Subject: Cordless floor washer with its own dock

Hello all,

We sell cleaning machines to households with hard floors. Our buyers want one cordless upright that washes with a wet roller, sucks up the dirty water and lies flat to go under beds. It comes with a mains dock that rinses and dries the roller and charges the battery. We plan 300,000 a year.

It must pass under furniture with a 150 mm gap and wash 0.9 m in while the hand stays outside. The washed strip should be at least 220 mm wide, with no more than 15 mm left dry along a skirting board. We need 0.7 L of clean water, 0.6 L of dirty water before it asks to be emptied, and 20 minutes at full power.

Dry, the washer may weigh 5 kg. It must stand up by itself, yet tip back with no more than 5 N at the grip. People carry it upstairs full, by the handle. Our abuse test also pulls 100 N across the grip with the body clamped; nothing may stay bent.

Parked, it goes in a cupboard: 360 mm wide, 320 mm deep, 1.3 m high. The dock runs on 230 V, draws 490 W at most, takes our stock C7 cord and has no earth. Drying air is held to 85 °C. Spilt wash water must never reach live parts. IEC 60335 applies.

The factory cost should stay under €95, dock included. We are a plastics moulder with hand assembly lines. Our largest press is 500 tonnes, and we don't machine mouldings afterwards.

Regards,
Product management

## Design

**What the 150 mm gap decides**

When the handle lies flat, the body's depth becomes its height. The tilt axis must therefore stand higher than the body reaches behind it, and lower than 150 mm less what the body has in front. My body reaches about 63 mm back and 60.5 mm forward, and the tank latch's finger reaches 61.4 mm. With the axis at 68 mm, the flat machine is 129.4 mm high and clears the floor by about 5 mm.

That small clearance settles the hose. A 28 mm suction hose outside the back would be crushed against the floor, so it runs through the joint. A yoke tilts on two hollow 16 mm trunnions. The neck steers on the yoke's 42 mm spigot, whose 35 mm bore takes the hose and the head's 3.4 mm harness. An arch in the yoke lets the hose leave rearwards when the body is flat.

**Where the water rides**

The clean tank could sit in the body. At the body's free tank section of about 51 cm², 0.8 L would add 16 cm of length and hang on the user's hand. On the head it spreads over the full width, and its weight helps to press the roller down with about 20 N. The dirty tank stays in the body, where the suction ends.

Dirty water climbs a riser to 364 mm, a lift of 3.6 kPa; the fan unit gives up to 20 kPa. A chamber in the lid turns the stream to the tank's front, which is on top when the body lies flat, and a silicone flap stops it running back. Three electrodes end at 293 mm: 51 cm² × 14 cm gives about 0.7 L upright.

**Washing close to the skirting**

A motor in line with the roller would add its whole length to one side. A motor inside the roller needs a fixed housing and a running gap. Round a 36 mm motor that puts the core at about 44 mm, and leaves 4 mm of pile on a 52 mm roller. I lay the motor across the head behind the roller and drive through a belt in a sealed arm 10.2 mm thick. The roller is 245.6 mm long in a 267 mm head, and its pile is rounded by 2 mm at the ends, so each side leaves 12.7 mm dry.

The floor asks for 20 N × 0.8 × 0.026 m = 0.42 N m, with 0.8 as my assumed friction. The gear motor gives 0.33 N m at 880 rpm. Pulleys of 16 and 32 teeth make that 0.62 N m at 440 rpm after losses, which leaves 0.2 N m for comb and scraper. At the 3.6 A limit the motor gives 0.33 × 3.6 / 2.3 = 0.52 N m, and the 5 mm GT3 belt is rated at 0.75 N m on the small pulley. The belt then pulls about 68 N, which is light work for two 688 bearings. The 8 mm shaft, counted as a 6 mm round with a 3 mm hole at its flat, sees 25 MPa at 1 N m.

The roller slides out to the left behind a magnetic pull cap. A tongue of the clean tank drops through the cap and locks it, so the tank comes off first.

**Standing up and letting go**

Two lugs stop the yoke upright. Two sprung acetal plungers, 37 N each, bear on its 45° ramps. I estimate 2 to 4 N m to tip it, or 2 to 4 N at the grip 0.97 m above the axis. A keel on the neck enters a fork on the head when upright, so the steering can't swing.

**The handle**

The tube is 26 × 1.2 mm 6063-T6, held 130 mm deep. The 100 N test acts about 380 mm above the socket's mouth: 38 N m over a section modulus of 554 mm³ is 69 MPa, against a yield of about 170. Pushed to the rear, the socket pivots on its top screws' saddle and pulls its lowest two screws with 100 N × 445 / 61 / 2 = 365 N each, or 6.7 MPa of thread shear over 6 mm of ABS. For carrying I double the weight with both tanks full, 59 N, to 118 N. On the 6 mm release pin and a 1.2 mm wall that is 16 MPa.

**Power and cost**

Six 4 Ah cells hold 86 Wh. Fan, roller and pump take 170 + 50 + 2 W, which gives 23 minutes. A brushless fan would need its own three-phase drive, so the cost aim picks bought brushed units for both fan and roller.

**A dock that can be flooded**

The tray is one closed basin. Its trough reaches the level of the roller's underside, and it overflows at the front through two spillways at 83 mm. The charging pins stand on posts that end 7 mm above them. Hot air enters through a hooded nozzle with its sill at 101.5 mm, above the 98 mm rim. The duct drains through its own pipe, and a bulkhead keeps the live parts at the rear. The supply gives 40 W and, at an assumed 85% efficiency, draws 40 / 0.85 = 47 W. A 450 W heater would bring the dock to 497 W, so I buy one of 430 W at most, tolerance included; a thermistor in the duct governs it at 85 °C.

Moulded in one piece, the tray covers 31.9 × 28.0 = 893 cm². At 0.4 t/cm², the low end for PC-ABS, it needs 357 tonnes; the press can give 500 / 893 = 0.56 t/cm². A filling study must show that this is enough, or the basin has to be split.

**Making it**

At this volume the shells are injection moulded, with 2.5 mm walls, 0.6 to 1.5° of draft outside and 0.6° on most ribs and bosses. Dock and battery housings are flame-retardant PC-ABS; chassis, neck and spine are PC-ABS, and the body shells ABS. Water tanks are clear or smoked PC, so the user sees the level. Glass-filled nylon goes where bearings, trunnions or the tube load a small section, and acetal where things slide. The pulleys are sintered to shape, the scraper is stamped, the roller core is cut from extruded tube, and foam seals are die cut. Motors, pump, bearings, heater, supply, cells and hose are bought.

ABS and PC-ABS don't shrink alike. Over the spine's height the screw places can drift by 0.7 mm, so only its lowest pair of towers is round and the others are upright slots.

**Leads, assembly and service**

The head's harness leaves through a trunnion, passes the swivel beside the hose, parts at a plug in the neck and climbs behind the battery. The grip's lead runs down the tube to a plug in the socket. 

The dock's supply, relay and board are screwed to the base; duct, heater and blower are fitted into the tray, which then closes over it. In the head, drive, pump and suction duct go into the chassis; yoke and bridge follow, then the cover. Neck, hose and spine come next. The rear shell arrives with battery, boards, fan and tube socket already in it. Dirty tank, front cover, cap, handle, roller and clean tank finish the washer. The user takes off both tanks, filter and roller without tools; the handle needs a thin rod, pushed through the cap's 4.5 mm release hole.

**Check against the brief**

- Gap of 150 mm: met, 129.4 mm.
- Reach of 0.9 m: met, about 1.05 m from the roller's contact line to the grip's opening.
- Washed strip: met, about 242 mm for 220. Dry edge: met, 12.7 mm of 15 allowed.
- Clean water: met, at least 0.8 L for 0.7.
- Dirty water: missed when flat. It takes 0.72 L upright, but flat only a mean 23.6 cm² below the side electrodes × 24 cm = 0.57 L, and flat and fully steered it may stop at 0.3 L. The early stop keeps water out of the fan, but the miss stays open. My question to product management: is it enough if the 0.6 L holds upright, about 0.57 L flat with the steering straight, and 0.3 L flat and fully steered?
- 20 minutes: missed on water when flat; to be tested on the battery, 23 by rating. At the pump's full 60 ml/min, 0.8 L of clean water would last only 13, so the head board pulses the pump down to an average of 0.6 L / 20 min = 30 ml/min. The clean water then lasts 0.8 / 0.03 = 27 minutes. The dirty tank's 0.72 L upright is good for 24, but its 0.57 L flat for only 19, and 0.3 L flat and fully steered for 10. Whether 30 ml/min still wets the roller enough has to be tested.
- Mass: met, 4.5 kg dry of 5 allowed.
- Tipping force and standing alone: to be tested.
- Carrying and the 100 N pull: to be tested, above all the screws in ABS. A carried head also hangs on the detents: 0.8 kg of water 0.1 m ahead of the axis takes 0.8 of their 2 to 4 N m. The head's own share has to be worked out; if they yield, the yoke needs a lock.
- Cupboard: met, 319 × 280 × 1179 mm in 360 × 320 × 1300.
- C7 cord without earth: met, 477 / 230 = 2.1 A on a C8 inlet for 2.5 A. 490 W: met, 430 + 47 = 477 W; the supply's efficiency could fall to 67% before the limit is reached. The smaller heater may lengthen the drying. Air at 85 °C, spills and IEC 60335: to be tested.
- Rinsing the roller: not shown. The washer's pump, roller and suction could do it over the trough, but the upright switch stops them, so the controller needs a rinse cycle that overrides it on the dock.
- Press: open until the tray's filling study. No machining of mouldings: met, holes are cored and bearings glued into moulded seats.
- Cost: not costed; parts and labour must be added up against the €95 before release. The brushed motors, the one-piece basin and the two like socket halves serve it.

Other weak spots remain. Steering drops from 45° to 32° each way when flat, and the hose bends tightest there, so it needs a life test. The screw collars of dock and head are round. With 0.2 mm of play I estimate that about one dock in eight would not close freely, so they have 0.4 mm, as much as the screws have in their holes, and the tongues on the seams locate the shells. The first mouldings must show whether any still bind. The cells sit in a welded case, so the pack is changed whole.

**Open points that may change the tanks**

- Pump: the pulsing is only a setting of the head board, but the wetting test holds up the release, as too dry a roller would change both tanks.
- Dirty water: holds up the release until product management answers, as a no would change the tank. It would then need at least 0.6 - 0.57 = 0.03 L more below the side electrodes when flat, and about 0.3 L more when fully steered too, with the flap still kept dry. How to find that room has to be worked out, and the model doesn't have it.

design.py (build123d, millimetres) builds the pieces and their assembly, and ends with product, the parts list, where each made piece names the folder of its shop programs. Its other words: bodies: what moves as one, the first standing still; joins: how the copies of a body hold; joints: a tree, each at 0 in the pose drawn; stops: copies that meet at the end of a range; couples: gears, screws, belts and cables; followers: pushed along until they touch; springs: their two ends; cables: drawn only; order: each copy with the way it comes from, and how far; show: about six seconds of the product at work; slings: cloth or cord fast to two bodies; limbs: a latch, tab or flap that bends as part of its piece; yearly: how many are made in a year; spec: the ratings, loads, sizes and flows of such a product; drives: what moves each axis; tools: tool points with their payload. Part 1 of 4:

FILE: design.py
"""Cordless lay-flat floor washer on its wash, dry and charge dock.

x runs to the right as seen from the rear, y forward, z up. The washer's pieces are drawn with z = 0 on the floor
that it cleans and y = 0 on the recline axis; the dock lifts it by LIFT.
"""
import math
from bisect import bisect
from functools import cache
from itertools import accumulate

from build123d import *


# ---------------------------------------------------------------- moulding
WALL = 2.5  # shells
THIN = 2.0  # tanks, ducts and small housings
DRAFT = 1.0  # outer walls
RIB_DRAFT = 0.6  # ribs, bosses and bores
SCREW_D, PILOT, CLEAR, BOSS, WELL = 2.9, 2.3, 3.3, 6.2, 6.6  # ST2.9 screw: its pilot, clearance, boss and head well
SMALL_D, SMALL_PILOT, SMALL_CLEAR, SMALL_BOSS = 2.2, 1.75, 2.5, 4.8  # ST2.2 screw
SEAT = 2.5  # plastic under a screw's head
LIP = 1.5  # tongues on the seams, and the collars in which towers take their bosses
COLLAR_PLAY = 0.4  # in dock and head, where the tongues locate the shells; as much as the screws have
DIRECTOR = 0.3  # ridges for ultrasonic welding, drawn before they melt
PCB = 1.6


def tan(degrees):
    return math.tan(math.radians(degrees))


def polar(radius, degrees, about=(0, 0)):
    return about[0] + radius * math.cos(math.radians(degrees)), about[1] + radius * math.sin(math.radians(degrees))


def rect(u0, u1, v0, v1, r=0):
    return [(u0, v0, r), (u1, v0, r), (u1, v1, r), (u0, v1, r)]


def pad(u, v, across, along, r=0):
    return rect(u - across / 2, u + across / 2, v - along / 2, v + along / 2, r)


def both(places):
    """These places, and their mirror images across x = 0."""
    return [(side * p[0], *p[1:]) for p in places for side in (1, -1)]


def whole(half):
    """A symmetric outline from its right half."""
    return [*half, *[(-p[0], *p[1:]) for p in half[::-1]]]


# ---------------------------------------------------------------- dock
LIFT = 75
DOCK_HALF, DOCK_REAR, DOCK_FRONT = 159.5, -85, 195
DOCK_BOTTOM, DOCK_SEAM, DOCK_EDGE, DOCK_TOP = 5, 21, 93, 98
DOCK_DECK, SPILL_Z, SPILL_X = 82, 83, (118, 132)  # the bay overflows to the front, below the washer's sole
HEAD_BAY = rect(-135.5, 135.5, -58, 171, 9)
TROUGH, TROUGH_HALF = [(101, DOCK_DECK + 1), (114.5, LIFT, 8), (144, LIFT, 8), (166.8, DOCK_DECK + 1)], 125  # y, z: roller and squeegee reach its floor
EAR_X, EAR_Y, EAR_TOP = (135.8, 145.5), (108, 160), 117
CHANNEL_X, CHANNEL_W, CHANNEL_TOP = -93.5, 17, 15.5
FEET = both([(124, -62), (124, 170)])
DOCK_UNDER = DOCK_DECK - WALL
DOCK_SCREWS = [(*at, 64, DOCK_UNDER) for at in both([(120, -36), (120, 70)])] + [(*at, 55, LIFT - WALL) for at in both([(120, 134)])]  # x, y, joint face, root
NOZZLE, NOZZLE_SILL, NOZZLE_TOP = rect(-112, 112, 175, 187, 3), 101.5, 110.5  # its mouths stand above the dock's rim, and face the roller
NOZZLE_MOUTHS = [rect(x - 26, x + 26, NOZZLE_SILL, NOZZLE_TOP - THIN - 0.2, 1) for x in (-81, -27, 27, 81)]
BLOWER_AT, BLOWER_D, BLOWER_HIGH, THROAT_HALF = (-16, -2), 74, 30, 18
BLOWER_SCREWS = [polar(43, a, BLOWER_AT) for a in (140, 320)]
DUCT_FLOOR, DUCT_RIM, DUCT_LOW = 36, 68, 27
DUCT_SCREWS = [(*at, DOCK_UNDER) for at in both([(51, 70)])] + [(*at, SPILL_Z - WALL) for at in both([(123, 178)])]  # x, y, root
HOT_DUCT = whole([(38.5, 38, 3), (38.5, 65, 6), (116, 168, 6), (116, 189.5, 4)])
HEATER_Y, AIR_SENSOR_AT = (43, 63), (0, 88)
SUPPLY_AT, SUPPLY_HOLES, DOCK_BOARD_AT, DOCK_BOARD_HOLES, STANDOFF = (68, -30), (82, 42), (82, 35), (52, 32), 17
RELAY_AT, RELAY_HOLES = (-134, 5), 44
FUSE_AT, FUSE_HOLES = (-45, -62), 36
DRAIN_AT, SPOUT_END, BULKHEAD_Y, WEEP_HOLES = (0, 179), 17, 82, [(-125, 105), (0, 105), (110, 105)]  # all that is live stands behind the bulkhead
INLET_AT, INLET_HOLES, INLET_FACE = (CHANNEL_X, 10), 34, 20
PLUG_BAY, PLUG_ROOF = rect(CHANNEL_X - 16, CHANNEL_X + 16, -70, 0, 2), 34  # takes a straight IEC 60320 C7 connector and its cord's sleeve
CONTACTS = [(-114, 34), (-114, 54)]  # charging contacts
CONTACT_RISE, POCKET_HALF, POCKET_LEAN = 8, 6.5, 30  # the pins stand on posts above the wash water, and enter a pocket in the sole

# ---------------------------------------------------------------- head
HEAD_HALF, HEAD_REAR, HEAD_FRONT = 133.5, -55, 166
SOLE, HEAD_SEAM, DECK = 9, 35, 59
NOTCH_HALF, NOTCH_FRONT = 30.3, 29.5
ARM_X = 123  # the side walls step in to here behind the drive case and the pull cap
DRIVE_STEP, CAP_STEP, WALLS_END, SILL = 20, 66, 111.5, -20.5
LOBE = [(NOTCH_HALF, SILL, 0), (43, HEAD_REAR, 30), (92, HEAD_REAR, 150), (HEAD_HALF, -41.5, 12)]
LOBE_END = 18  # the lobes drop to the deck here
DOME = [(-58, 52.2), (-55, 55.3), (-48, 62), (-40, 69), (-30, 77.2), (-19, 83.8), (-6, 87.2), (8, 87.8), (26, 87.8)]  # y, height
CROWN = [(0, 0), (35, 0.1), (70, 0.7), (100, 2.6), (120, 5.8), (140, 11)]  # x, fall
COLLAR, COLLAR_TOP, COLLAR_RIM = rect(-55, 55, -8, 60, 16), 95.5, 100
UNDERCUT = (24, -40)  # the sole slopes up to this height at the rear, from this y
WHEEL_X, WHEEL_Y, WHEEL_D, WHEEL_W = 69.5, -37, 25, 20
ROLLER_Y, ROLLER_D, ROLLER_HALF = 138, 52, 122.8
TANK_TOP, FILL_AT, FILL_TOP = 95, (-84, 52), 101
FLOOR, UNDER_DECK, CONTACT_Z = SOLE + WALL, DECK - WALL, SOLE + CONTACT_RISE
HEAD_SCREWS = [(*at, 58, 71) for at in both([(116, -24), (47, -30)])] + [(*at, 44, UNDER_DECK) for at in both([(100, 75)])]  # x, y, joint face, hole's floor
KEEPER_SCREWS, KEEPER_T, AXLE_D, AXLE_L = both([(17, 9)]), 1.5, 4, 30  # from the wheel's middle
TANK_PEGS, TANK_MAGNETS, VALVE_AT, CUP_FLOOR = both([(66, 90)]), both([(108, 92)]), (-108, 44), 50
PUMP_AT, PUMP_D, CRADLE_X = (50, 26.5), 24, -54  # y, z
HEAD_BOARD_AT, HEAD_BOARD_HOLES, HEAD_BOARD_Z = (-88, 2), [(-26, -13), (26, 13)], 22
CAP_PEGS, CAP_MAGNET = (73, 98), 85.5  # y on the seam
CAP_KEY = pad(-128, 147, 2.4, 11)  # the clean tank's tongue drops through the pull cap and locks the roller in

# roller drive: GT3 belt, rated 0.75 N m on 16 teeth at this width
ROLLER_AT = (ROLLER_Y, ROLLER_D / 2)
BELT_PITCH, BELT_TEETH, BELT_W, BELT_X, BELT_SPAN = 3, 89, 5, 126.2, 97.2
MOTOR_TEETH, ROLLER_TEETH = 16, 32
MOTOR_AT = (ROLLER_Y - math.sqrt(BELT_SPAN**2 - (HEAD_SEAM - ROLLER_D / 2) ** 2), HEAD_SEAM)
MOTOR_D, MOTOR_PCD, BELT_SET = 36, 28, 0.8  # the motor slides by BELT_SET to tension the belt
CASE_X, CASE_FLOOR, CASE_RIM = 123.3, 124.9, 132
ARM_BOTTOM, ARM_FRONT = 7.6, 162
CASE_LUGS, CASE_SCREWS = [(114, 66), (114, 88)], [(27, 52), (27, 14.2), (90, 52), (86, 14.2), (154, 51.5)]
NOSE_END, NOSE_D, BEARING_X = 101, 21.8, (105.2, 119.9)  # 688 bearings, 8 x 16 x 5
SEAL_SEAT = 17.95  # 18 H8 for an ISO 6194 seal once the nylon has taken up water
SHAFT_X, SHAFT_D, SHAFT_SEAT, SHAFT_FLAT, SHAFT_COLLAR = (89, 131.5), 8, 8.005, 3, 10  # seats ground to k5, +0.001 to +0.007
CORE_D, CORE_BORE = 40, 36

# suction duct: drawn with y along its axis
PORT_AT, DUCT_TILT, MOUTH = (27, 41), 10, 77
DUCT = Pos(0, *PORT_AT) * Rot(-DUCT_TILT, 0, 0)
FUNNEL = [(0.2, 11, 11, 10.8), (13, 11.2, 11.2, 11), (32, 19, 11.5, 11), (MOUTH, 112, 12.1, 6)]  # y, half width, half height, corner
FLANGE, GASKET = rect(-118.4, 118.4, -14.6, 27.1), 2.7  # 2 from the head's walls, so the foam is squeezed by over a quarter
BLADE_HALF, BLADE_SCREWS, BLADE_Z, BLADE_TOP = 119.8, (-96, -32, 32, 96), 18.8, 21.8
WATER_Z, WATER_HIGH, WATER_HALF, WATER_IN, OUTLETS = 24.5, 5, 113, -86, [28 * (k - 3.5) for k in range(8)]

# ---------------------------------------------------------------- neck
PIVOT_Z = 68  # recline axis
STEER_LEAN, STEER_RANGE = 25, 45
NECK_R, NECK_SEAM = 27.5, 65  # the seam's height at the rear
SWIVEL_Y = -15
SWIVEL_Z = NECK_SEAM + NECK_R * math.sin(math.radians(STEER_LEAN))
SWIVEL = Pos(0, SWIVEL_Y, SWIVEL_Z) * Rot(STEER_LEAN, 0, 0)  # z along the steering axis
TRUNNION_D, BUSH_D, BUSH_X, CHEEK_X, CHEEK_R = 16, 19, (30.5, 44), (25, 29), 21
BRIDGE_SCREWS, BRIDGE_TOP = both([(41, -15.5), (41, 16)]), 80.5
DETENT_X, DETENT_Z, DETENT_D, DETENT_Y, BARREL_Y = 26.6, PIVOT_Z + 5.7, 7, 22.1, (23, 56)  # DETENT_Y: middle of its round nose
DETENT_RAMP = 45  # holds the body upright, and yields to a pull on the grip
SPIGOT_D, SPIGOT_BORE, NECK_FLOOR = 42, 35, 4
WASHER_D, WASHER_T, CLIP_T, CLIP_W, GROOVE_D, GROOVE_W = 47, 1.5, 1.5, 2.3, 40.5, 1.6  # thrust washer, and an SW 42 snap ring with its groove
GROOVE_Z, SPIGOT_TOP = NECK_FLOOR + WASHER_T, 11.8
CONE_D, CONE_LONG = 39.4, 2.2  # the spigot's tip spreads the ring as it is pushed on
PEG_AT, PEG_D, PEG_TAPER = 24.3, 4.4, 26  # the steering stop: its flanks are steep enough to draw from the neck's mould
KEEL_Y, KEEL_Z, KEEL_T = 18.3, 92.4, 4.4  # locks the steering when upright, and clears the collar at full lock
STOP_X, STOP_Z = 19.2, 66  # posts that stop the yoke upright
LUG_T, LUG_FRONT, GUSSET_Y, GUSSET_SLOPE = 2.8, 35.2, 3, 45  # the yoke's lugs land on them; their backs run out under the spigot
YOKE_MAGNET_R, YOKE_MAGNET_LEAD = 16, 12  # ahead of the reed, so that the switch opens before the body is at a working angle
YOKE_MAGNET = polar(YOKE_MAGNET_R, YOKE_MAGNET_LEAD - 90)
REST_Z, REST_Y, REST = 68.5, -52, 14
HOSE_D, HOSE_BEND, HOSE_TURN, CUFF_D, CUFF = 28, 56, 100, 33, 12
HOSE_CENTRE = polar(HOSE_BEND, 90 - DUCT_TILT, PORT_AT)
HOSE_END = polar(HOSE_BEND, 270 - DUCT_TILT - HOSE_TURN, HOSE_CENTRE)
INLET_LEAN = DUCT_TILT + HOSE_TURN - 90
INLET = Pos(0, *HOSE_END) * Rot(-INLET_LEAN, 0, 0)  # z along the inlet duct
NECK_SCREWS = both([(30.2, -15), (16.8, 12.6)])
NECK_PEGS, NECK_PEG_D, NECK_PEG_LONG = both([(18, 139)]), 6, 5.5  # x, z: the rear shell's pegs pass the handle's moment to the neck's rear wall
NECK_SLOTS = [pad(*at, NECK_PEG_D + 1, NECK_PEG_D + 0.1, NECK_PEG_D / 2 - 0.2) for at in NECK_PEGS]

# ---------------------------------------------------------------- body
BODY_BOTTOM, BODY_TOP, BODY_BACK = 135, 605, -60
TOP_SLANT = 3  # the seam under the cap rises to the rear
BODY = [(132, 38, -76, 47, 0, 2.5, 2.5), (135, 43, -72, 51, 0, 2.5, 2.5), (142, 50, -67.8, 56, 0, 2.5, 2.5), (152, 52.5, -66.9, 57.5, 0, 2.5, 2.5),
        (215, 54.7, -66.2, 58.3, 0, 2.5, 2.5), (320, 57.2, -65.6, 59.5, 0, 2.5, 2.5), (420, 58.3, -65.3, 60.5, 0, 2.5, 2.5), (466, 58.4, -65.3, 60.5, 0, 2.5, 2.5),
        (480, 55, -65.3, 57.5, 0, 2.5, 2.45), (496, 47.3, -63, 50, 0, 2.5, 2.3), (512, 42.4, -59.5, 45, 0, 2.4, 2.2), (535, 41.4, -58, 43.8, 0, 2.3, 2.2),
        (616, 40.2, -57, 42.5, 0, 2.3, 2.2)]
BAND_HALF, BAND_END, BAND_TOP, BAND_LINE = 27, 108, 495, 445
PLUG_X, PLUG_Z, PLUG_D = 39, 494, 7.6
CAP_TOP, RELEASE_Z = 668, 626
CAP = [(598, 40.2, -57, 42.6, 0, 2.3, 2.2), (625, 39, -56.2, 41.8, 0, 2.3, 2.2), (645, 37, -54.9, 40, 0, 2.3, 2.2), (658, 34.2, -53.2, 37.5, 0, 2.3, 2.2),
       (665, 31.3, -51.5, 35, 0, 2.3, 2.2), (670, 27, -49, 32, 0, 2.3, 2.2)]
DISPLAY_SLOPE, DISPLAY_FROM, DISPLAY_Y, LENS_D = 22, -14, 11, 46
DISPLAY = Pos(0, DISPLAY_Y, CAP_TOP - (DISPLAY_Y - DISPLAY_FROM) * tan(DISPLAY_SLOPE)) * Rot(-DISPLAY_SLOPE, 0, 0)
DISPLAY_HOLES, DISPLAY_BOARD_D, DISPLAY_BOARD_Z = both([(15, 0)]), 40, -9

# inside the body
SEAT_Z, ROOF_Z, LID_Z, LID_TOP = 150, 420.6, 392, 417.5
TANK_BOTTOM = SEAT_Z + 0.3
DIRTY_TANK = [(140, 45.3, -23.4, 56.3, 0, 3.5, 2.5), (430, 51.7, -26.9, 60.4, 0, 3.5, 2.5)]
RISER_Y, RISER_TOP, STRAINER_Z = -3.6, 364, 268
CHAMBER = whole([(16.5, -21.6, 12), (28, 14, 6), (28, 45)])  # over the riser: it leads the stream to the front, which is on top when the body lies flat
CHAMBER_LOW, FLAP_Y, BAFFLE_Y, BAFFLE_LOW, OUTLET = RISER_TOP + 1.2, 17.5, 28.5, 332, pad(0, 34, 54, 8, 3)
TOE, TOE_BARB = rect(-7, 7, 24, 47), [(40.5, -1), (42.7, 1.2), (43.7, 1.2), (47, -1)]  # sprung tongue in the seat; y, and height over the tank's bottom
SPINE_SCREWS, SPINE_FACE = both([(39.5, z) for z in (188, 290, 396)]), -30
SPINE_PLAY, SPINE_SLOTS = 0.4, (0, 0, 0.6, 0.6, 1.2, 1.2)  # the lowest pair of towers locates the rear shell; the others are upright slots, so much longer than wide
PACK, PACK_Y, PACK_SCREWS = rect(-33, 33, 150, 378, 3), (-53.8, -31.5), both([(22, 383), (38, 165)])
CELL, CELL_Z = (60, 92, 6), (152.5, 283.5)  # 606090 pouch
BMS_Z, BMS_Y, BMS_HOLES = 264, -44.5, both([(25.5, 0)])
MAIN_Z, MAIN_Y, MAIN_HOLES = 445, -49.5, (46, 80)
FAN_Y, FAN_Z, FAN_D, FAN_MOTOR_D, FAN_HIGH = 12, 427, 70, 44, 96
POD_D, POD_SEAM, POD_EARS, POD_EAR_Y = 80, 450, both([(45, 440)]), -22
POD_SCREWS = [polar(42.4, a, (0, FAN_Y)) for a in (45, 135, 225, 315)]
EXHAUST, EXHAUST_Y, COLLAR_Y = rect(-19, 19, 453, 472, 2), 52.3, 53.7  # the pod's only outlet, its flange, and the collar round the vents
CRADLE_Z, BELL_R = 514, 26.5  # ribs of both shells hold the bell here
# Either side electrode closes the circuit to the common one: at 0.72 L upright, and when flat at any roll before water reaches the flap or the outlet.
ELECTRODES, FULL_Z, PIN_Z = [*both([(35.5, 16.5, -24.3)]), (26, -13, -26)], 293, LID_TOP - 1.5  # x, y, and y of the end that meets its pin
FILTER_Y, FILTER_SIZE = 17, (58, 42)
FILTER = pad(0, FILTER_Y, *FILTER_SIZE, 4)
LATCH_Y, LATCH_TRAVEL, SEAL_ROOM = 51, 3, 1.7
SPEAKER_Z, SPEAKER_Y = 572, 31
SOCKET_Z, SOCKET_LEVELS, SOCKET_X, CLAMP_Z = (526, 660), (534, 583, 595), 19.5, 645
SOCKET_SCREWS = both([(SOCKET_X, z) for z in SOCKET_LEVELS])
NECK_PLUG_AT, NECK_PLUG = (-5, -48, 110), (13, 8, 24)

# ---------------------------------------------------------------- handle
TUBE_D, TUBE_WALL, TUBE_Y = 26, 1.2, -32
TUBE_BOTTOM, TUBE_TOP = SOCKET_Z[0] + 4, 945
HEIGHT, GRIP_BOTTOM, GRIP_HALF, STEM_HALF = 1104, 892, 17.5, 16
GRIP = [(-48, 870, 0), (-16, 870, 0), (-16, 952, 25), (64, 1000, 36), (42, HEIGHT, 34), (-42, HEIGHT, 16), (-60, 1088, 16), (-60, 990, 22), (-48, 958, 50)]  # side outline
GRIP_WINDOW = [(-28, 981, 12), (29, 1015, 10), (17, 1073, 12), (-28, 1073, 12)]

GRIP_SCREWS, STEM_SCREW = [(-30, 962), (-42, 1000), (-18, 1088.5), (38, 1004)], (TUBE_Y, 918)  # y, z
STEM_SIDE, SADDLES = STEM_HALF + 0.25, (901, 939)
PANEL, PANEL_Y = rect(-12, 12, 992, 1085, 9), -56.3
VOLUME_Z, VOLUME_D, SLITS, PANEL_DOT, PAD_Z = 1072, 15, both([(7.3, 1045.5)]), 1023, 1010
BUTTON_D, BUTTON_PITCH, KEY_LEAN = 11, 17, math.degrees(math.atan2(GRIP[3][0] - GRIP[4][0], GRIP[4][1] - GRIP[3][1]))
KEYS = Pos(0, (GRIP[3][0] + GRIP[4][0]) / 2, (GRIP[3][1] + GRIP[4][1]) / 2) * Rot(KEY_LEAN - 90, 0, 0)  # z out of the grip's front
GRIP_BOARD, GRIP_BOARD_Z = (20, 56), -12.6

# where the leads plug in, on each board
DOCK_BOARD, HEAD_BOARD, BMS_BOARD, MAIN_BOARD = (60, 40), (60, 34), (58, 34), (54, 88)
DOCK_PLUGS = {"supply": (14, -14), "blower": (-14, -15), "relay": (-14, 15), "charge": (14, 15), "air": (0, 16)}
HEAD_PLUGS = {"harness": (16, 11), "motor": (13, -11), "pump": (0, 12), "water": (-8.8, 12), "charge": (-18, 12), "upright": (-14, -12)}
BMS_PADS = {"cells +": (-14, -13.5), "cells -": (-14, 13.5), "plus": (2, -3.5), "minus": (8, 3.5), "taps": (-19.7, 0)}
MAIN_PLUGS = {"pack": (0, 35.5), "fan": (0, -33), "head": (-13.5, 35), "sensor": (-21, 8), "level": (20.5, 8), "speaker": (-21, -20), "display": (21, -20), "grip": (21, -6)}
DISPLAY_PLUG, GRIP_PLUG, GRIP_VOLUME_PLUG = (0, 0), (0, 24), (0, -24)


# ================================================================ features
def point(axis, u, v, w):
    """The point at w along that axis; u and v are the other two coordinates, in the order x, y, z."""
    return Vector({"x": (w, u, v), "y": (u, w, v), "z": (u, v, w)}[axis])


def outline(axis, corners, w, grow=0.0):
    """A closed wire through corners (u, v, radius), moved outward by grow."""
    spots = [Vector(c[0], c[1]) for c in corners]
    hand = math.copysign(1, sum(a.cross(b).Z for a, b in zip(spots, spots[1:] + spots[:1])))
    bends = []
    for k, spot in enumerate(spots):
        come, go = (spot - spots[k - 1]).normalized(), (spots[(k + 1) % len(spots)] - spot).normalized()
        turn = math.atan2(come.cross(go).Z, come.dot(go))
        out = Vector(come.Y + go.Y, -come.X - go.X).normalized() * hand
        spot += out * (grow / math.cos(turn / 2))
        convex = math.copysign(1, turn * hand)
        r = max(corners[k][2] + convex * grow, 0.3) if len(corners[k]) > 2 and corners[k][2] else 0
        reach = r * abs(math.tan(turn / 2))
        bend = (spot - come * reach, spot - out * (convex * r * (1 / math.cos(turn / 2) - 1)), spot + go * reach)
        bends.append([point(axis, p.X, p.Y, w) for p in bend])
    edges = []
    for bend, following in zip(bends, bends[1:] + bends[:1]):
        if (bend[0] - bend[2]).length > 1e-6:
            edges.append(Edge.make_three_point_arc(*bend))
        if (bend[2] - following[0]).length > 1e-6:
            edges.append(Edge.make_line(bend[2], following[0]))
    return Wire(edges)


def prism(axis, corners, start, end, draft=RIB_DRAFT, grow=0.0):
    """An outline extruded from start to end along an axis. It narrows toward end by draft, or widens if that is negative."""
    if not draft:
        return Solid.extrude(Face(outline(axis, corners, start, grow)), point(axis, 0, 0, end - start))
    near, far = outline(axis, corners, start, grow), outline(axis, corners, end, grow - abs(end - start) * tan(draft))
    sides = []
    for a, b in zip(near.edges(), far.edges()):
        if a.geom_type == GeomType.LINE:
            sides.append(Face(Wire.make_polygon([a @ 0, a @ 1, b @ 1, b @ 0])))
        elif ((a.arc_center - b.arc_center).cross(point(axis, 0, 0, 1))).length < 1e-6:
            about = Axis(a.arc_center, (a @ 0 - a.arc_center).cross(a % 0))
            sides.append(Face.revolve(Edge.make_line(a @ 0, b @ 0), math.degrees(a.length / a.radius), about))
        else:
            sides.append(Face.make_surface_from_curves(a, b))
    return Solid(Shell([Face(near), Face(far), *sides])).fix()


def block(x0, x1, y0, y1, z0, z1):
    return Solid.make_box(abs(x1 - x0), abs(y1 - y0), abs(z1 - z0), Plane((min(x0, x1), min(y0, y1), min(z0, z1))))


def post(axis, at, d, start, end, draft=RIB_DRAFT):
    """A round pin or hole, d across at start. It narrows toward end by draft, or widens if that is negative."""
    base = Plane(point(axis, at[0], at[1], start), z_dir=point(axis, 0, 0, end - start))
    high = abs(end - start)
    return Solid.make_cone(d / 2, d / 2 - high * tan(draft), high, base) if draft else Solid.make_cylinder(d / 2, high, base)


def turned(axis, at, profile):
    """A profile of (radius, place along the axis, corner radius), revolved about the axis through at."""
    flat = {"x": "z", "y": "z", "z": "y"}[axis]
    corners = [(p[1], p[0], *p[2:]) for p in profile] if axis == "x" else profile
    return Solid.revolve(Face(outline(flat, corners, 0)), 360, Axis((0, 0, 0), point(axis, 0, 0, 1))).translate(point(axis, at[0], at[1], 0))


def ring(axis, at, outer, inner, start, end):
    return turned(axis, at, rect(inner / 2, outer / 2, start, end))


def join(*solids):
    add(list(solids))


def cut(*solids):
    add(list(solids), mode=Mode.SUBTRACT)


def keep(solid):
    add(solid, mode=Mode.INTERSECT)


def boss(axis, at, face, root, d=BOSS):
    """A screw boss from its face back to the wall that it stands on."""
    return post(axis, at, d, face, root, -RIB_DRAFT)


def pilot(axis, at, face, floor, d=PILOT):
    """The cored hole in a boss, with a lead-in."""
    way = math.copysign(1, floor - face)
    return turned(axis, at, [(0, face - way * 0.2), (d / 2 + 0.35, face - way * 0.2), (d / 2 + 0.35, face), (d / 2 + 0.04, face + way * 0.5),
                             (d / 2 + 0.04 - abs(floor - face) * tan(0.55), floor), (0, floor)])


def tower(axis, at, face, root, collar=LIP):
    """The hollow pillar that sinks a screw's head below the outside; its collar reaches past the joint face."""
    return post(axis, at, WELL + 3.2, face + math.copysign(collar, face - root), root, -RIB_DRAFT)


def well(axis, at, face, mouth, collar=LIP, play=0.2):
    """The head's well and the clearance hole in a tower, and the socket in its collar that centres the boss."""
    way = math.copysign(1, mouth - face)
    seat, tip, r = face + way * SEAT, face - way * (collar + 0.2), (BOSS + play) / 2
    socket = [(r + 0.6, tip), (r + 0.02, tip + way * 0.7), (r, face), (CLEAR / 2, face)] if collar else [(CLEAR / 2, tip)]
    return turned(axis, at, [(0, tip), *socket, (CLEAR / 2, seat), (WELL / 2, seat), (WELL / 2 + abs(mouth - seat) * tan(RIB_DRAFT), mouth), (0, mouth)])


def slotted(solid, z, long):
    """A round tower or hole whose axis lies level at that height, drawn out upright into a slot."""
    if not long:
        return solid
    upper, lower = solid.split(Plane.XY.offset(z), Keep.BOTH)
    middle = Solid.extrude(upper.faces().sort_by(Axis.Z)[0], (0, 0, long))
    return lower.fuse(middle, upper.translate((0, 0, long))).solid().translate((0, 0, -long / 2))


def tongue(plan, seam):
    """The inner half of a wall, which rises past a level seam."""
    return prism("z", plan, seam - 0.5, seam + LIP, RIB_DRAFT, -1.45).cut(prism("z", plan, seam - 1, seam + LIP + 1, -RIB_DRAFT, -WALL - 0.02)).solid()


def rebate(plan, seam):
    """The room for that tongue in the upper shell."""
    return prism("z", plan, seam - 1, seam + LIP + 0.2, RIB_DRAFT, -1.3)


def director(axis, plan, inset, face, way):
    """A ridge that runs round a flat face, inset from an outline, and melts when the other piece is welded on."""
    foot, tip = face - way * 0.2, face + way * DIRECTOR
    return prism(axis, plan, foot, tip, 35, 0.42 - inset).cut(prism(axis, plan, foot - way * 0.05, tip + way * 0.05, -35, -0.45 - inset)).solid()


def sunk(axis, at, face, back, d=SCREW_D):
    """A countersunk clearance hole (ISO 7050 head)."""
    way, head, hole = math.copysign(1, back - face), d * 0.95, d / 2 + 0.15
    return turned(axis, at, [(0, face - way), (head, face - way), (head, face + way * 0.2), (hole, face + way * (0.2 + head - hole)), (hole, back), (0, back)])


def section(z, half, rear, front, mid, n_rear, n_front, lean=1.5):
    """A level outline, widest at y = mid, with superelliptic halves that lean in from there for draft."""
    edges = []
    for deep, power in ((rear - mid, n_rear), (front - mid, n_front)):
        inward = tan(lean) * abs(deep)
        turns = [k * math.pi / 400 for k in range(401)]
        rise = [abs(math.sin(t)) ** (2 / power) if 0 < k < 400 else 0 for k, t in enumerate(turns)]
        fine = [Vector((half - inward * r) * math.copysign(abs(math.cos(t)) ** (2 / power), math.cos(t)), mid + deep * r, z) for t, r in zip(turns, rise)]
        run = [0, *accumulate((b - a).length for a, b in zip(fine, fine[1:]))]
        spots = [(bisect(run, s := run[-1] * k / 12) - 1, s) for k in range(1, 12)]
        points = [fine[0], *(fine[i] + (fine[i + 1] - fine[i]) * ((s - run[i]) / (run[i + 1] - run[i])) for i, s in spots), fine[-1]]
        ways = [Vector(-inward, way * deep, 0).normalized() * (run[-1] / 12) for way in (1, -1)]
        edges.append(Edge.make_spline(points, ways, parameters=list(range(13)), scale=False))
    return Wire(edges)


def even(rows, count):
    """Rows at even steps, on curves that pass through the given ones and never overshoot them."""
    steps = [math.hypot(b[0] - a[0], 2 * (b[1] - a[1])) for a, b in zip(rows, rows[1:])]
    rates = [[(v - u) / h for u, v in zip(a, b)] for a, b, h in zip(rows, rows[1:], steps)]
    slopes = [rates[0], *([2 * p * q / (p + q) if p * q > 0 else 0 for p, q in zip(a, b)] for a, b in zip(rates, rates[1:])), rates[-1]]
    out = []
    for i in range(count):
        s, k = i * sum(steps) / (count - 1), 0
        while k < len(steps) - 1 and s > steps[k]:
            s, k = s - steps[k], k + 1
        t, h = s / steps[k], steps[k]
        out.append([(1 + 2 * t) * (1 - t) ** 2 * a + t * (1 - t) ** 2 * h * p + t * t * (3 - 2 * t) * b + t * t * (t - 1) * h * q for a, b, p,
                    q in zip(rows[k], rows[k + 1], slopes[k], slopes[k + 1])])
    return out


def lofted(rows, wall=0.0, count=0, past=0.0):
    """A smooth body through rows (z, half width, rear y, front y, widest y, fullness at the rear, at the front); with wall, the room inside it."""
    rows = even(rows, count) if count else rows
    wires = []
    for k, (z, half, rear, front, *rest) in enumerate(rows):
        a, b = rows[max(k - 1, 0)], rows[min(k + 1, len(rows) - 1)]
        side, back, fore = (wall * min(math.hypot(1, (b[i] - a[i]) / (b[0] - a[0])), 1.6) for i in (1, 2, 3))
        wires.append(section(z + past * ((k == len(rows) - 1) - (k == 0)), half - side, rear + back, front - fore, *rest))
    return Solid.make_loft(wires, ruled=len(wires) == 2)


def aim(at, up):
    """The place of a copy whose own z points that way."""
    return Plane(at, z_dir=up).location


# ================================================================ outer shapes
@cache
def dock_body(inset=0.0):
    lean = (DOCK_TOP - DOCK_SEAM) * tan(DRAFT)
    across = whole([(DOCK_HALF - 0.3, DOCK_BOTTOM, 15.5), (DOCK_HALF, DOCK_SEAM, 0), (DOCK_HALF - lean, DOCK_TOP, 19)])
    along = [(DOCK_REAR + 0.3, 0), (DOCK_REAR, DOCK_SEAM), (DOCK_REAR + lean, DOCK_EDGE), (DOCK_REAR + 16, DOCK_TOP + 0.6), (DOCK_REAR + 16, DOCK_TOP + 9),
             (DOCK_FRONT - 20, DOCK_TOP + 9), (DOCK_FRONT - 20, DOCK_TOP + 0.6), (DOCK_FRONT - lean, DOCK_EDGE - 2, 8), (DOCK_FRONT, DOCK_SEAM), (DOCK_FRONT - 0.3, 0)]
    return (prism("y", across, -200, 300, 0, -inset) & prism("x", along, -200, 200, 0, -inset)).solid()


def head_plan(notch):
    """The head from above, with the notch for the neck reaching forward to that y."""
    side = lambda step: [*[(NOTCH_HALF, notch, 0)] * (notch > SILL), *LOBE, (HEAD_HALF, step, 0), (ARM_X, step, 0), (ARM_X, WALLS_END, 0)]
    return [*side(DRIVE_STEP), *[(-x, y, r) for x, y, r in side(CAP_STEP)[::-1]]]


@cache
def dome(inset=0.0):
    """All that lies under the crowned top of the lobes."""
    wires = []
    for k, (y, high) in enumerate(DOME):
        a, b = DOME[max(k - 1, 0)], DOME[min(k + 1, len(DOME) - 1)]
        slope = math.atan2(b[1] - a[1], b[0] - a[0])
        y, high = y + inset * math.sin(slope), high - inset * math.cos(slope)
        top = [Vector(x, y, high - fall) for x, fall in [*[(-x, f) for x, f in CROWN[:0:-1]], *CROWN]]
        wires.append(Wire([Edge.make_spline(top), *Wire.make_polygon([top[-1], (top[-1].X, y, 20), (top[0].X, y, 20), top[0]], close=False).edges()]))
    return Solid.make_loft(wires)


@cache
def cover_body(inset=0.0):
    """Lobes, collar and deck, from the seam up; the room inside reaches below the seam."""
    low = HEAD_SEAM - (4 if inset else 0)
    with BuildPart() as cover:
        join(prism("z", COLLAR, DECK - 6, COLLAR_TOP - inset, 2, -inset))
        fillet(cover.edges().group_by(Axis.Z)[-1], 7 - inset)
        join((dome(inset) & prism("x", [(-70, 0), (LOBE_END + 1 - inset, 0), (LOBE_END - 1 - inset, 110), (-70, 110)], -150, 150, 0)).solid())
        join(block(-150, 150, 0, 150, 20, DECK - inset))
        if inset < 1:
            join(prism("z", rect(-NOTCH_HALF - 3, NOTCH_HALF + 3, -6, NOTCH_FRONT + 3, 2), 86, COLLAR_RIM - inset, DRAFT, 0.2 - inset))
        join(*[post("z", at, 9.6 - 2 * inset, DECK - 3, DECK + 7 - inset, 5) for at in TANK_PEGS])
        keep(prism("z", head_plan(NOTCH_FRONT), low, 104, RIB_DRAFT, -inset))
        cut(post("z", VALVE_AT, 13.9 + 2 * inset, CUP_FLOOR - inset, DECK + 1, -RIB_DRAFT),
            *[post("z", at, 10.1 + 2 * inset, DECK - 3 - inset, DECK + 1, 0) for at in TANK_MAGNETS])
    return cover.part


@cache
def chassis_body(inset=0.0):
    high, ramp = UNDERCUT
    side = [(ramp, SOLE), (160, SOLE), (160, 60), (HEAD_REAR - 12, 60), (HEAD_REAR - 12, high + 12)]
    with BuildPart() as chassis:
        join(prism("z", head_plan(SILL), HEAD_SEAM + (4 if inset else 0), 0, RIB_DRAFT, -inset))
        keep(prism("x", side, -150, 150, 0, -inset))
        for x, y in both([(WHEEL_X, WHEEL_Y)]):
            cut(prism("z", rect(x - 10.7, x + 10.7, -65, y + 14), 2, WHEEL_D + 1.5 + inset, RIB_DRAFT, inset))  # wheel well
            cut(prism("z", pad(x, y, AXLE_L + 0.6, AXLE_D + 0.3), 2, (WHEEL_D + AXLE_D) / 2 + inset, RIB_DRAFT, inset))
            cut(prism("z", keeper_plan(x, y), 2, SOLE + KEEPER_T + inset, 0, 0.15 + inset))
        (x, rear), (_, front) = CONTACTS
        pocket = rect(x - POCKET_HALF, x + POCKET_HALF, rear - POCKET_HALF, front + POCKET_HALF, POCKET_HALF - 1)
        cut(prism("z", pocket, CONTACT_Z + inset, SOLE + inset - 0.5, -POCKET_LEAN, inset * tan(45 - POCKET_LEAN / 2)))  # its walls lead the dock's posts to the contacts
    return chassis.part


def keeper_plan(x, y):
    return rect(x - 21, x + 21, y - 2.6, y + 21, 2)


def tank_plan():
    return whole([(55.6, 60.6, 16.6), (55.6, LOBE_END + 0.6, 4), (HEAD_HALF - 0.3, LOBE_END + 0.6, 4), (HEAD_HALF - 0.3, HEAD_FRONT, 8)])


@cache
def tank_body(inset=0.0):
    """The clean tank above its floor: crowned across, rounded down at the front."""
    across = whole([(HEAD_HALF + 1, 40, 0), (HEAD_HALF + 1, 75, 6), (122, TANK_TOP - 4, 26), (80, TANK_TOP, 200)])
    along = [(0, 40), (HEAD_FRONT + 1, 40), (HEAD_FRONT + 1, TANK_TOP + 0.5, 24), (0, TANK_TOP + 0.5)]
    with BuildPart() as tank:
        join(prism("z", tank_plan(), DECK + THIN - (3 if inset else 0), 104, DRAFT, -inset))
        keep(prism("y", across, 0, 200, 0, -inset))
        keep(prism("x", along, -150, 150, 0, -inset))
    return tank.part


@cache
def neck_body(inset=0.0):
    """From the round, leaning swivel face to the level top inside the body."""
    def hoop(z, lean, half, rear, front, n):
        return section(0, half - inset, inset - rear, front - inset, 0, n, 2, 0).moved(Pos(0, SWIVEL_Y, z) * Rot(lean, 0, 0))
    below = 1 + 2 * inset
    start = hoop(SWIVEL_Z - below, STEER_LEAN, NECK_R, NECK_R, NECK_R, 2)
    hoops = [start, hoop(98, 17, 27.8, 36.8, 27, 2.3), hoop(117.5, 8.5, 28.1, 48, 28.2, 3), hoop(136.5, 3, 28.4, 55, 30.5, 3.5), hoop(156 + inset, 0, 28.7, 57, 33, 3.7)]
    flat = BODY_BACK + WALL + 0.3 + inset
    return (Solid.make_loft(hoops) & prism("x", [(flat + 1.1, 40), (60, 40), (60, 170), (flat - 0.3, 170)], -50, 50, 0)).solid()


@cache
def body_loft(inset=0.0):
    return lofted(BODY, inset, 56, past=inset)


@cache
def body_shape(inset=0.0):
    """The body with its drafted floor, and the flat band sunk in its back."""
    floor, back = BODY_BOTTOM, BODY_BACK if inset else -90
    side = [(0, floor), (80, floor + 80 * tan(RIB_DRAFT)), (80, 630), (back, 630), (back, floor - back * tan(RIB_DRAFT))]
    shape = (body_loft(inset) & prism("x", side, -80, 80, 0, -inset)).solid()
    band = whole([(BAND_HALF, 120, 0), (BAND_HALF, BAND_TOP, 21)])
    return shape if inset else shape.cut(prism("y", band, BODY_BACK, -80, -3)).solid()


def above_seam(lift=0.0):
    """All above the seam between the body and its cap."""
    return prism("x", [(-90, BODY_TOP + lift + 90 * tan(TOP_SLANT)), (90, BODY_TOP + lift - 90 * tan(TOP_SLANT)), (90, 760), (-90, 760)], -90, 90, 0)


@cache
def cap_body(inset=0.0):
    side = [(-80, 590), (80, 590), (80, CAP_TOP - (80 - DISPLAY_FROM) * tan(DISPLAY_SLOPE)), (DISPLAY_FROM, CAP_TOP, 12), (-80, CAP_TOP)]
    return (lofted(CAP, inset, 14) & prism("x", side, -60, 60, 0, -inset)).solid()


@cache
def grip_half(inset=0.0):
    """The right half of the grip: a loop on a stem, 35 thick at the top and 32 at the tube."""
    lean = (GRIP_HALF - STEM_HALF) / (1040 - GRIP_BOTTOM)
    def level(corners, x, grow):
        wire = outline("x", corners, 0, grow)
        return wire.moved(Pos(x, 0, 1040) * Rot(0, math.degrees(lean * x / GRIP_HALF), 0) * Pos(0, 0, -1040))
    half, round_ = GRIP_HALF - inset, 13.5 - inset
    levels = [(half * math.sin(t), round_ * (1 - math.cos(t) ** 0.9) + 0.02 * half * math.sin(t)) for t in map(math.radians, (0, 14, 28, 42, 56, 68, 78))]
    levels = [(x * half / levels[-1][0] - (0.6 if inset and not x else 0), grow) for x, grow in levels]
    loop = Solid.make_loft([level(GRIP, x, -inset - grow) for x, grow in levels])
    window = Solid.make_loft([level(GRIP_WINDOW, x * 1.01 - 0.05 * (not k), inset + grow) for k, (x, grow) in enumerate(levels)])
    return loop.cut(window).solid()


# ================================================================ dock
def spread(at, holes):
    """The four corner holes of a board."""
    return [(at[0] + i * holes[0] / 2, at[1] + j * holes[1] / 2) for i in (1, -1) for j in (1, -1)]


RELAY_SCREWS = [(RELAY_AT[0], RELAY_AT[1] + side * RELAY_HOLES / 2) for side in (1, -1)]
FUSE_SCREWS = [(FUSE_AT[0] + side * FUSE_HOLES / 2, FUSE_AT[1]) for side in (1, -1)]
INLET_SCREWS = [(INLET_AT[0] + side * INLET_HOLES / 2, INLET_AT[1]) for side in (1, -1)]
DOCK_PLAN = rect(-DOCK_HALF, DOCK_HALF, DOCK_REAR, DOCK_FRONT)


@cache
def tray_body(inset=0.0):
    with BuildPart() as tray:
        join(dock_body(inset))
        for side in (1, -1):  # splash ears beside the roller
            ear = prism("z", rect(side * EAR_X[0], side * EAR_X[1], *EAR_Y, 4.2), 85, EAR_TOP - inset, RIB_DRAFT, 0.2 - inset)
            join(ear.fillet(2.9 - inset, ear.edges().group_by(Axis.Z)[-1]))
        cut(prism("z", HEAD_BAY, DOCK_DECK - inset, 99.5, -RIB_DRAFT, inset - 0.5))
        cut(prism("x", [*TROUGH, (TROUGH[-1][0], 86), (TROUGH[0][0], 86)], -140, 140, 0, inset) & prism("z", rect(-TROUGH_HALF, TROUGH_HALF, 90, 180), 70, 90, -3, inset))
        cut(*[prism("z", rect(side * SPILL_X[0], side * SPILL_X[1], 160, 200), SPILL_Z - inset, 101, -2, inset) for side in (1, -1)])
        cut(*[prism("z", pad(x, y, WHEEL_W + 2, 22, 3), LIFT - inset, DOCK_DECK + 1, -10, inset) for x, y in both([(WHEEL_X, WHEEL_Y)])])
    return tray.part


def make_dock_tray():
    """One closed basin: nothing opens through it below the spillways."""
    posts = [*DOCK_SCREWS, *[(x, y, DUCT_RIM + THIN, root) for x, y, root in DUCT_SCREWS], *[(*at, DUCT_RIM, DOCK_UNDER) for at in BLOWER_SCREWS]]
    with BuildPart() as tray:
        join(tray_body())
        cut(tray_body(WALL), rebate(DOCK_PLAN, DOCK_SEAM))
        keep(block(-200, 200, -200, 300, DOCK_SEAM, 130))
        join(prism("z", NOZZLE, 88, DOCK_TOP + 2, RIB_DRAFT, 2.9).cut(tray_body(WALL / 2)).solid())  # collar round the nozzle
        join(*[boss("z", (x, y), face, root + 0.5) for x, y, face, root in posts], *[boss("z", at, DOCK_DECK + CONTACT_RISE, DOCK_DECK - 0.5, 9) for at in CONTACTS])
        cut(*[pilot("z", (x, y), face, root) for x, y, face, root in posts], *[post("z", at, 5, DOCK_UNDER - 1, DOCK_DECK + CONTACT_RISE + 1, 0) for at in CONTACTS])
        cut(nozzle_slot())
    return tray.part


def nozzle_slot(more=0.0):
    return prism("z", NOZZLE, 87, DOCK_TOP + 2 + 0.1 * (not more), RIB_DRAFT, 0.7 + more)


@cache
def base_body(inset=0.0):
    with BuildPart() as base:
        join(dock_body(inset))
        join(turned("z", (0, 40), [(0, 3 + inset), (4, 3.2 + inset), (12, 5.3 + inset), (12, 9), (0, 9)]))  # sump under the middle
        half = CHANNEL_W / 2
        cut(prism("y", [(CHANNEL_X - half - 1, 0), (CHANNEL_X + half + 1, 0), (CHANNEL_X + half, CHANNEL_TOP, 1), (CHANNEL_X - half, CHANNEL_TOP, 1)], -100, 210, 0,
                  inset))
        cut(prism("z", PLUG_BAY, 0, PLUG_ROOF + inset, DRAFT, inset))
    return base.part


def inlet_notch(more=0.0):
    """The mains inlet drops into this, in the front wall of the plug's bay."""
    return prism("z", pad(CHANNEL_X, 2, 24.4 + 2 * more, 6), INLET_FACE - more, PLUG_ROOF + WALL + 1, -RIB_DRAFT)

def make_dock_base():
    floor = DOCK_BOTTOM + WALL
    posts = [*[(at, STANDOFF) for at in (*spread(SUPPLY_AT, SUPPLY_HOLES), *spread(DOCK_BOARD_AT, DOCK_BOARD_HOLES), *RELAY_SCREWS, *FUSE_SCREWS)],
             *[(at, INLET_FACE) for at in INLET_SCREWS]]
    with BuildPart() as base:
        join(base_body())
        cut(base_body(WALL))
        keep(block(-200, 200, -200, 300, 0, DOCK_SEAM) + prism("z", PLUG_BAY, 0, 50, 0, 4))
        join(tongue(DOCK_PLAN, DOCK_SEAM), *(prism("z", pad(0, BULKHEAD_Y, 330, 1.4), DOCK_SEAM - 0.7, floor - 0.5, -RIB_DRAFT) & base_body(WALL / 2)).solids())
        cut(block(CHANNEL_X - 8, CHANNEL_X + 8, -90, DOCK_REAR + 1.2, 14, 19.5), block(CHANNEL_X - 4, CHANNEL_X + 4, -90, DOCK_REAR + 1.2, 19, 22))  # cord notch
        join(*[ring("z", at, 16, 13, 1.5, DOCK_BOTTOM + 0.5) for at in FEET], post("z", DRAIN_AT, 13.4, SPOUT_END + 5, floor - 0.5, -RIB_DRAFT))  # the duct's spout ends in this pipe
        join(*[tower("z", s[:2], s[2], floor - 0.5) for s in DOCK_SCREWS], *[boss("z", at, face, floor - 0.5) for at, face in posts])
        cut(*[well("z", s[:2], s[2], 4, play=COLLAR_PLAY) for s in DOCK_SCREWS], *[pilot("z", at, face, floor) for at, face in posts])
        cut(inlet_notch(), post("z", DRAIN_AT, 10.2, SPOUT_END + 6, 4), *[post("z", at, 6, 4, 9, 0) for at in WEEP_HOLES], post("z", (0, 40), 3, 2, 7, 0))
        cut(*[prism("z", pad(BLOWER_AT[0] + 7 * k, BLOWER_AT[1] - 8, 3.6, 66, 1.7), 4, 9, 0) for k in range(-6, 5)])  # air inlet
    return base.part


def make_foot():
    with BuildPart() as foot:
        join(turned("z", (0, 0), [(0, 0), (4.3, 0, 0.6), (4.8, 2.2), (6.85, 2.2), (6.85, DOCK_BOTTOM - 0.6), (6.3, DOCK_BOTTOM), (0, DOCK_BOTTOM)]))
    return foot.part


@cache
def hot_duct_body(inset=0.0):
    """Level under the heater; from there the floor falls to the front and to the middle, where it drains."""
    along = [(20, DUCT_FLOOR), (HEATER_Y[1] + 4, DUCT_FLOOR), (200, DUCT_LOW - 1), (200, 90), (20, 90)]
    across = [(0, DUCT_LOW), (130, DUCT_LOW + 7), (130, 90), (-130, 90), (-130, DUCT_LOW + 7)]
    walls = prism("z", HOT_DUCT, DUCT_RIM + inset, DUCT_LOW - 2, DRAFT, -inset)
    return (walls & prism("x", along, -140, 140, 0, -inset) & prism("y", across, 20, 200, 0, -inset)).solid()


def duct_ears(low):
    return [prism("z", pad(x - math.copysign(3, x), y, 16, 10, 4), low, low + THIN, 0) for x, y, _ in DUCT_SCREWS]


def make_hot_air_duct():
    floor = DUCT_FLOOR + THIN
    vanes = [prism("z", [(side * x0, y0), (side * x1, y1), (side * (x1 + 1.3), y1), (side * (x0 + 1.3), y0)], DUCT_RIM - 3, DUCT_LOW, -RIB_DRAFT)
             for side in (1, -1) for (x0, y0), (x1, y1) in (((9, 76), (27, 160)), ((24, 76), (68, 160)))]  # spread the air over the four mouths
    with BuildPart() as duct:
        join(hot_duct_body(), *duct_ears(DUCT_RIM - THIN), post("z", DRAIN_AT, 9.6, DUCT_LOW + 2, SPOUT_END))
        cut(hot_duct_body(THIN))
        join(*(Compound(vanes) & hot_duct_body(THIN / 2)).solids())
        for side in (1, -1):  # stops for the heater
            join(prism("z", pad(side * 28, HEATER_Y[0] - 2.2, 1.6, 3.8), floor + 5, floor - 0.5, -RIB_DRAFT))
            join(prism("z", pad(side * 35.7, HEATER_Y[1] - 4, 3, 1.6), floor + 5, floor - 0.5, -RIB_DRAFT))
        join(prism("z", pad(0, HEATER_Y[1] + 1.2, 74, 1.6), floor + 4, floor - 0.5, -RIB_DRAFT))  # weir, 12 above the drain
        cut(*[post("z", (x, y), CLEAR, DUCT_RIM - 3, DUCT_RIM + 1, 0) for x, y, _ in DUCT_SCREWS], post("z", DRAIN_AT, 6.4, DUCT_LOW + 4, SPOUT_END - 1))
        cut(prism("z", rect(-THROAT_HALF - 0.3, THROAT_HALF + 0.3, 34, 42), floor - 0.1, DUCT_RIM + 1, -RIB_DRAFT))  # blower's throat
        cut(prism("z", rect(-42, -34, 48, 58), DUCT_RIM - 5, DUCT_RIM + 1, -RIB_DRAFT))  # heater's leads
    return duct.part


def nozzle_body(inset=0.0):
    return prism("z", NOZZLE, DUCT_RIM + 1 - 4 * inset, NOZZLE_TOP - inset, RIB_DRAFT, 0.3 - inset)


def make_duct_cover():
    """Shields the tray from the heater, and carries the hooded nozzle."""
    top = DUCT_RIM + THIN
    lip = prism("z", HOT_DUCT, DUCT_RIM + 0.5, DUCT_RIM - 2.5, DRAFT, -THIN - 0.15).cut(prism("z", HOT_DUCT, DUCT_RIM + 1, DUCT_RIM - 3, 0, -THIN - 1.5))
    with BuildPart() as cover:
        join(prism("z", HOT_DUCT, DUCT_RIM, top, 0), *duct_ears(DUCT_RIM), nozzle_body(), (lip & block(-130, 130, HEATER_Y[1] + 6, 200, 0, 90)).solid())
        join(prism("z", pad(0, 170.5, 230, 1.4), top + 3, top - 0.5, -RIB_DRAFT))  # turns drips off to the sides
        cut(nozzle_body(THIN) & block(-130, 130, 0, 200, DUCT_RIM - 0.1, 130))
        join(*[prism("z", rect(x - 0.6, x + 0.6, NOZZLE[0][1] + 1, NOZZLE[2][1] - 1), 88, NOZZLE_TOP - 1, -RIB_DRAFT) for x in (-54, 0, 54)])
        cut(*[prism("y", mouth, NOZZLE[0][1] - 1, NOZZLE[0][1] + 3, 0) for mouth in NOZZLE_MOUTHS])
        cut(*[post("z", (x, y), CLEAR, DUCT_RIM - 1, top + 1, 0) for x, y, _ in DUCT_SCREWS], post("z", AIR_SENSOR_AT, 6, DUCT_RIM - 1, top + 1, 0))
    return cover.part


# ================================================================ head
PORT_Z = PORT_AT[1] - (NOTCH_FRONT + WALL / 2 - PORT_AT[0]) * tan(DUCT_TILT)  # where the hose's cuff passes the notch's wall
PORT_R = CUFF_D / 2 + 0.6
HEAD_BOARD_SCREWS = [(HEAD_BOARD_AT[0] + x, HEAD_BOARD_AT[1] + y) for x, y in HEAD_BOARD_HOLES]
WHEEL_SCREWS = [(x + u, y + v) for x, y in both([(WHEEL_X, WHEEL_Y)]) for u, v in KEEPER_SCREWS]


BEAD_Y, HARNESS_D, HARNESS_CLIP = WALLS_END - 5.5, 3.4, -53


def motor_slot(at, d, start, end):
    """A hole along x, drawn out along the belt so that the motor can be set."""
    return prism("x", pad(*at, d + BELT_SET, d, d / 2), start, end, 0)


def seam_openings():
    """Round openings on the seam, half in the chassis and half in the cover: motor, pegs and magnet."""
    return [motor_slot(MOTOR_AT, MOTOR_D + 0.6, ARM_X - 4, ARM_X + 1), post("x", (CAP_MAGNET, HEAD_SEAM), 10.1, -ARM_X + 3.5, -ARM_X - 1, 0),
            *[post("x", (y, HEAD_SEAM), 7.3, -ARM_X + 3.5, -ARM_X - 1, 0) for y in CAP_PEGS]]


SILL_GAP = rect(-BUSH_X[0] - 0.15, BUSH_X[0] + 0.15, SILL - 3, NOTCH_FRONT + 0.3)


def chassis_openings():
    """The suction mouth, the way between the trunnions' walls, and the openings on the seam."""
    mouth = prism("z", rect(-BLADE_HALF - 0.7, BLADE_HALF + 0.7, WALLS_END - 4, WALLS_END + 2), FLOOR, HEAD_SEAM + 2, -RIB_DRAFT)
    return [mouth, prism("z", SILL_GAP, PIVOT_Z + 1, FLOOR), *seam_openings()]


def cover_openings():
    """The suction mouth, the notch's wall that chassis and bridge close, the room under the keel's fork, the drive case's lugs, and the openings on the seam."""
    return [prism("z", rect(-WATER_HALF - 1.3, WATER_HALF + 1.3, WALLS_END - 4, WALLS_END + 2), HEAD_SEAM - 1, UNDER_DECK),
            prism("z", rect(-BLADE_HALF - 1, BLADE_HALF + 1, WALLS_END - 4, WALLS_END + 2), HEAD_SEAM - 1, 44),
            prism("z", rect(-33.9, 33.9, SILL - 0.6, NOTCH_FRONT + 4), HEAD_SEAM - 1, BRIDGE_TOP + 0.3),
            prism("z", rect(-23, 23, 10, NOTCH_FRONT + 0.9), BRIDGE_TOP, KEEL_Z),
            *[block(ARM_X - 4, ARM_X + 1, y - 5, y + 5, HEAD_SEAM - 1, HEAD_SEAM + 3) for _, y in CASE_LUGS], *seam_openings()]


def nipple(axis, at, root, tip):
    """A spigot with a lead-in, for silicone tube of 3 bore."""
    return turned(axis, at, [(0, root), (1.85, root), (1.78, tip + math.copysign(2, root - tip)), (1.3, tip), (0, tip)])


def make_chassis():
    root, pump_y = FLOOR - 0.5, PUMP_AT[0]
    towers = [*[(x, y, face, LIP) for x, y, face, _ in HEAD_SCREWS], *[(*at, PIVOT_Z, 0) for at in BRIDGE_SCREWS]]
    lugs = [block(ARM_X - 4, ARM_X + 1, y - 5.2, y + 5.2, HEAD_SEAM, HEAD_SEAM + 3) for _, y in CASE_LUGS]
    with BuildPart() as chassis:
        join(chassis_body())
        cut(chassis_body(WALL))
        join(tongue(head_plan(SILL), HEAD_SEAM))
        cut(*lugs)
        join(prism("z", rect(-32.5, 32.5, SILL + 0.9, NOTCH_FRONT + 2.2), PIVOT_Z, root, -RIB_DRAFT))  # walls that carry the trunnions
        cut(*chassis_openings())
        join(*[prism("z", pad(x, 0, 1.6, 24), PIVOT_Z, root, -RIB_DRAFT) for x in (-41, 41)], *[tower("z", t[:2], t[2], root, t[3]) for t in towers])
        cut(post("x", (0, PIVOT_Z), BUSH_D + 0.1, -46, 46, 0))
        cut(prism("y", whole([(PORT_R, PORT_Z - PORT_R, PORT_R - 0.3), (PORT_R + 0.6, PIVOT_Z + 2, 0)]), NOTCH_FRONT - 2, NOTCH_FRONT + 5, 0))
        cut(prism("y", whole([(PORT_R + 0.3, PORT_Z - PORT_R - 4.5, PORT_R), (PORT_R + 0.85, PIVOT_Z + 2, 0)]), NOTCH_FRONT - 2, NOTCH_FRONT + 0.9, 0))  # step round the hose's port
        join(*[prism("y", [(side * 31.5, 25), (side * 29.9, 25), (side * 29.5, FLOOR + 0.3, 9), (side * 17, FLOOR), (side * 17, root), (side * 31.5, root)], SILL + 1.2, SILL + 3.2, 0)
               for side in (1, -1)])  # blends at the notch's mouth
        join(*[prism("z", rect(x - 1.2, x + 1.2, 23, NOTCH_FRONT + 1), STOP_Z, root, -RIB_DRAFT) for x in (STOP_X, -STOP_X)])
        join(*[prism("z", rect(x - 0.8, x + 0.8, PIVOT_Z - REST_Z + REST / 2 + 0.03, 20), 22, root, -RIB_DRAFT) for x in (-4.5, 0, 4.5)])  # the neck's rest swings against these
        join(*[prism("z", pad(x, 94, 1.6, 7.2), FLOOR + 5.5, root, -RIB_DRAFT) for x in (-116, 116)])  # stops behind the duct's flange
        join(*[prism("z", pad(x, 90, 1.6, 6), FLOOR + 3.4, root, -RIB_DRAFT) for x in (-50, 50)])  # the duct lies on these
        join(prism("x", [(BEAD_Y, root), (BEAD_Y, FLOOR + 0.7), (BEAD_Y + 1, FLOOR + 0.7), (BEAD_Y + 3.4, root)], -BLADE_HALF, BLADE_HALF, 0))  # the squeegee hooks over this
        join(prism("z", pad(HARNESS_CLIP, 0, 1.6, 10), PIVOT_Z + 3, root, -RIB_DRAFT)
             .cut(prism("z", pad(HARNESS_CLIP, 0, 6, HARNESS_D), PIVOT_Z - 3, 80, -RIB_DRAFT)).solid())  # grips the harness
        join(prism("z", pad(62, MOTOR_AT[0], 1.6, 30), 24, root, -RIB_DRAFT))
        cut(motor_slot(MOTOR_AT, MOTOR_D + 0.1, 58, 66))
        join(*[prism("z", pad(CRADLE_X + u, pump_y + v, *size), FLOOR + 2.5 + 3 * (not u), root, -RIB_DRAFT) for u, v,
               size in ((0, 16, (10, 1.6)), (0, -16, (10, 1.6)), (7, 0, (1.6, 24)), (-7, 0, (1.6, 24)))])
        join(*[boss("z", at, HEAD_SEAM, root) for at in CASE_LUGS], *[boss("z", at, HEAD_BOARD_Z, root, SMALL_BOSS) for at in HEAD_BOARD_SCREWS])
        join(*[post("z", at, SMALL_BOSS + 0.2, FLOOR, 18.5) for at in WHEEL_SCREWS], *[post("z", at, 7.5, root + CONTACT_RISE, CONTACT_Z + WALL + 3) for at in CONTACTS])
        cut(*[well("z", t[:2], t[2], SOLE - 1, t[3], COLLAR_PLAY) for t in towers], *[pilot("z", at, HEAD_SEAM, FLOOR) for at in CASE_LUGS])
        cut(*[pilot("z", at, HEAD_BOARD_Z, FLOOR, SMALL_PILOT) for at in HEAD_BOARD_SCREWS], *[pilot("z", at, SOLE + KEEPER_T, 17, SMALL_PILOT) for at in WHEEL_SCREWS])
        cut(*[post("z", at, 3.06, CONTACT_Z - 1, CONTACT_Z + WALL + 4, 0) for at in CONTACTS])
    return chassis.part
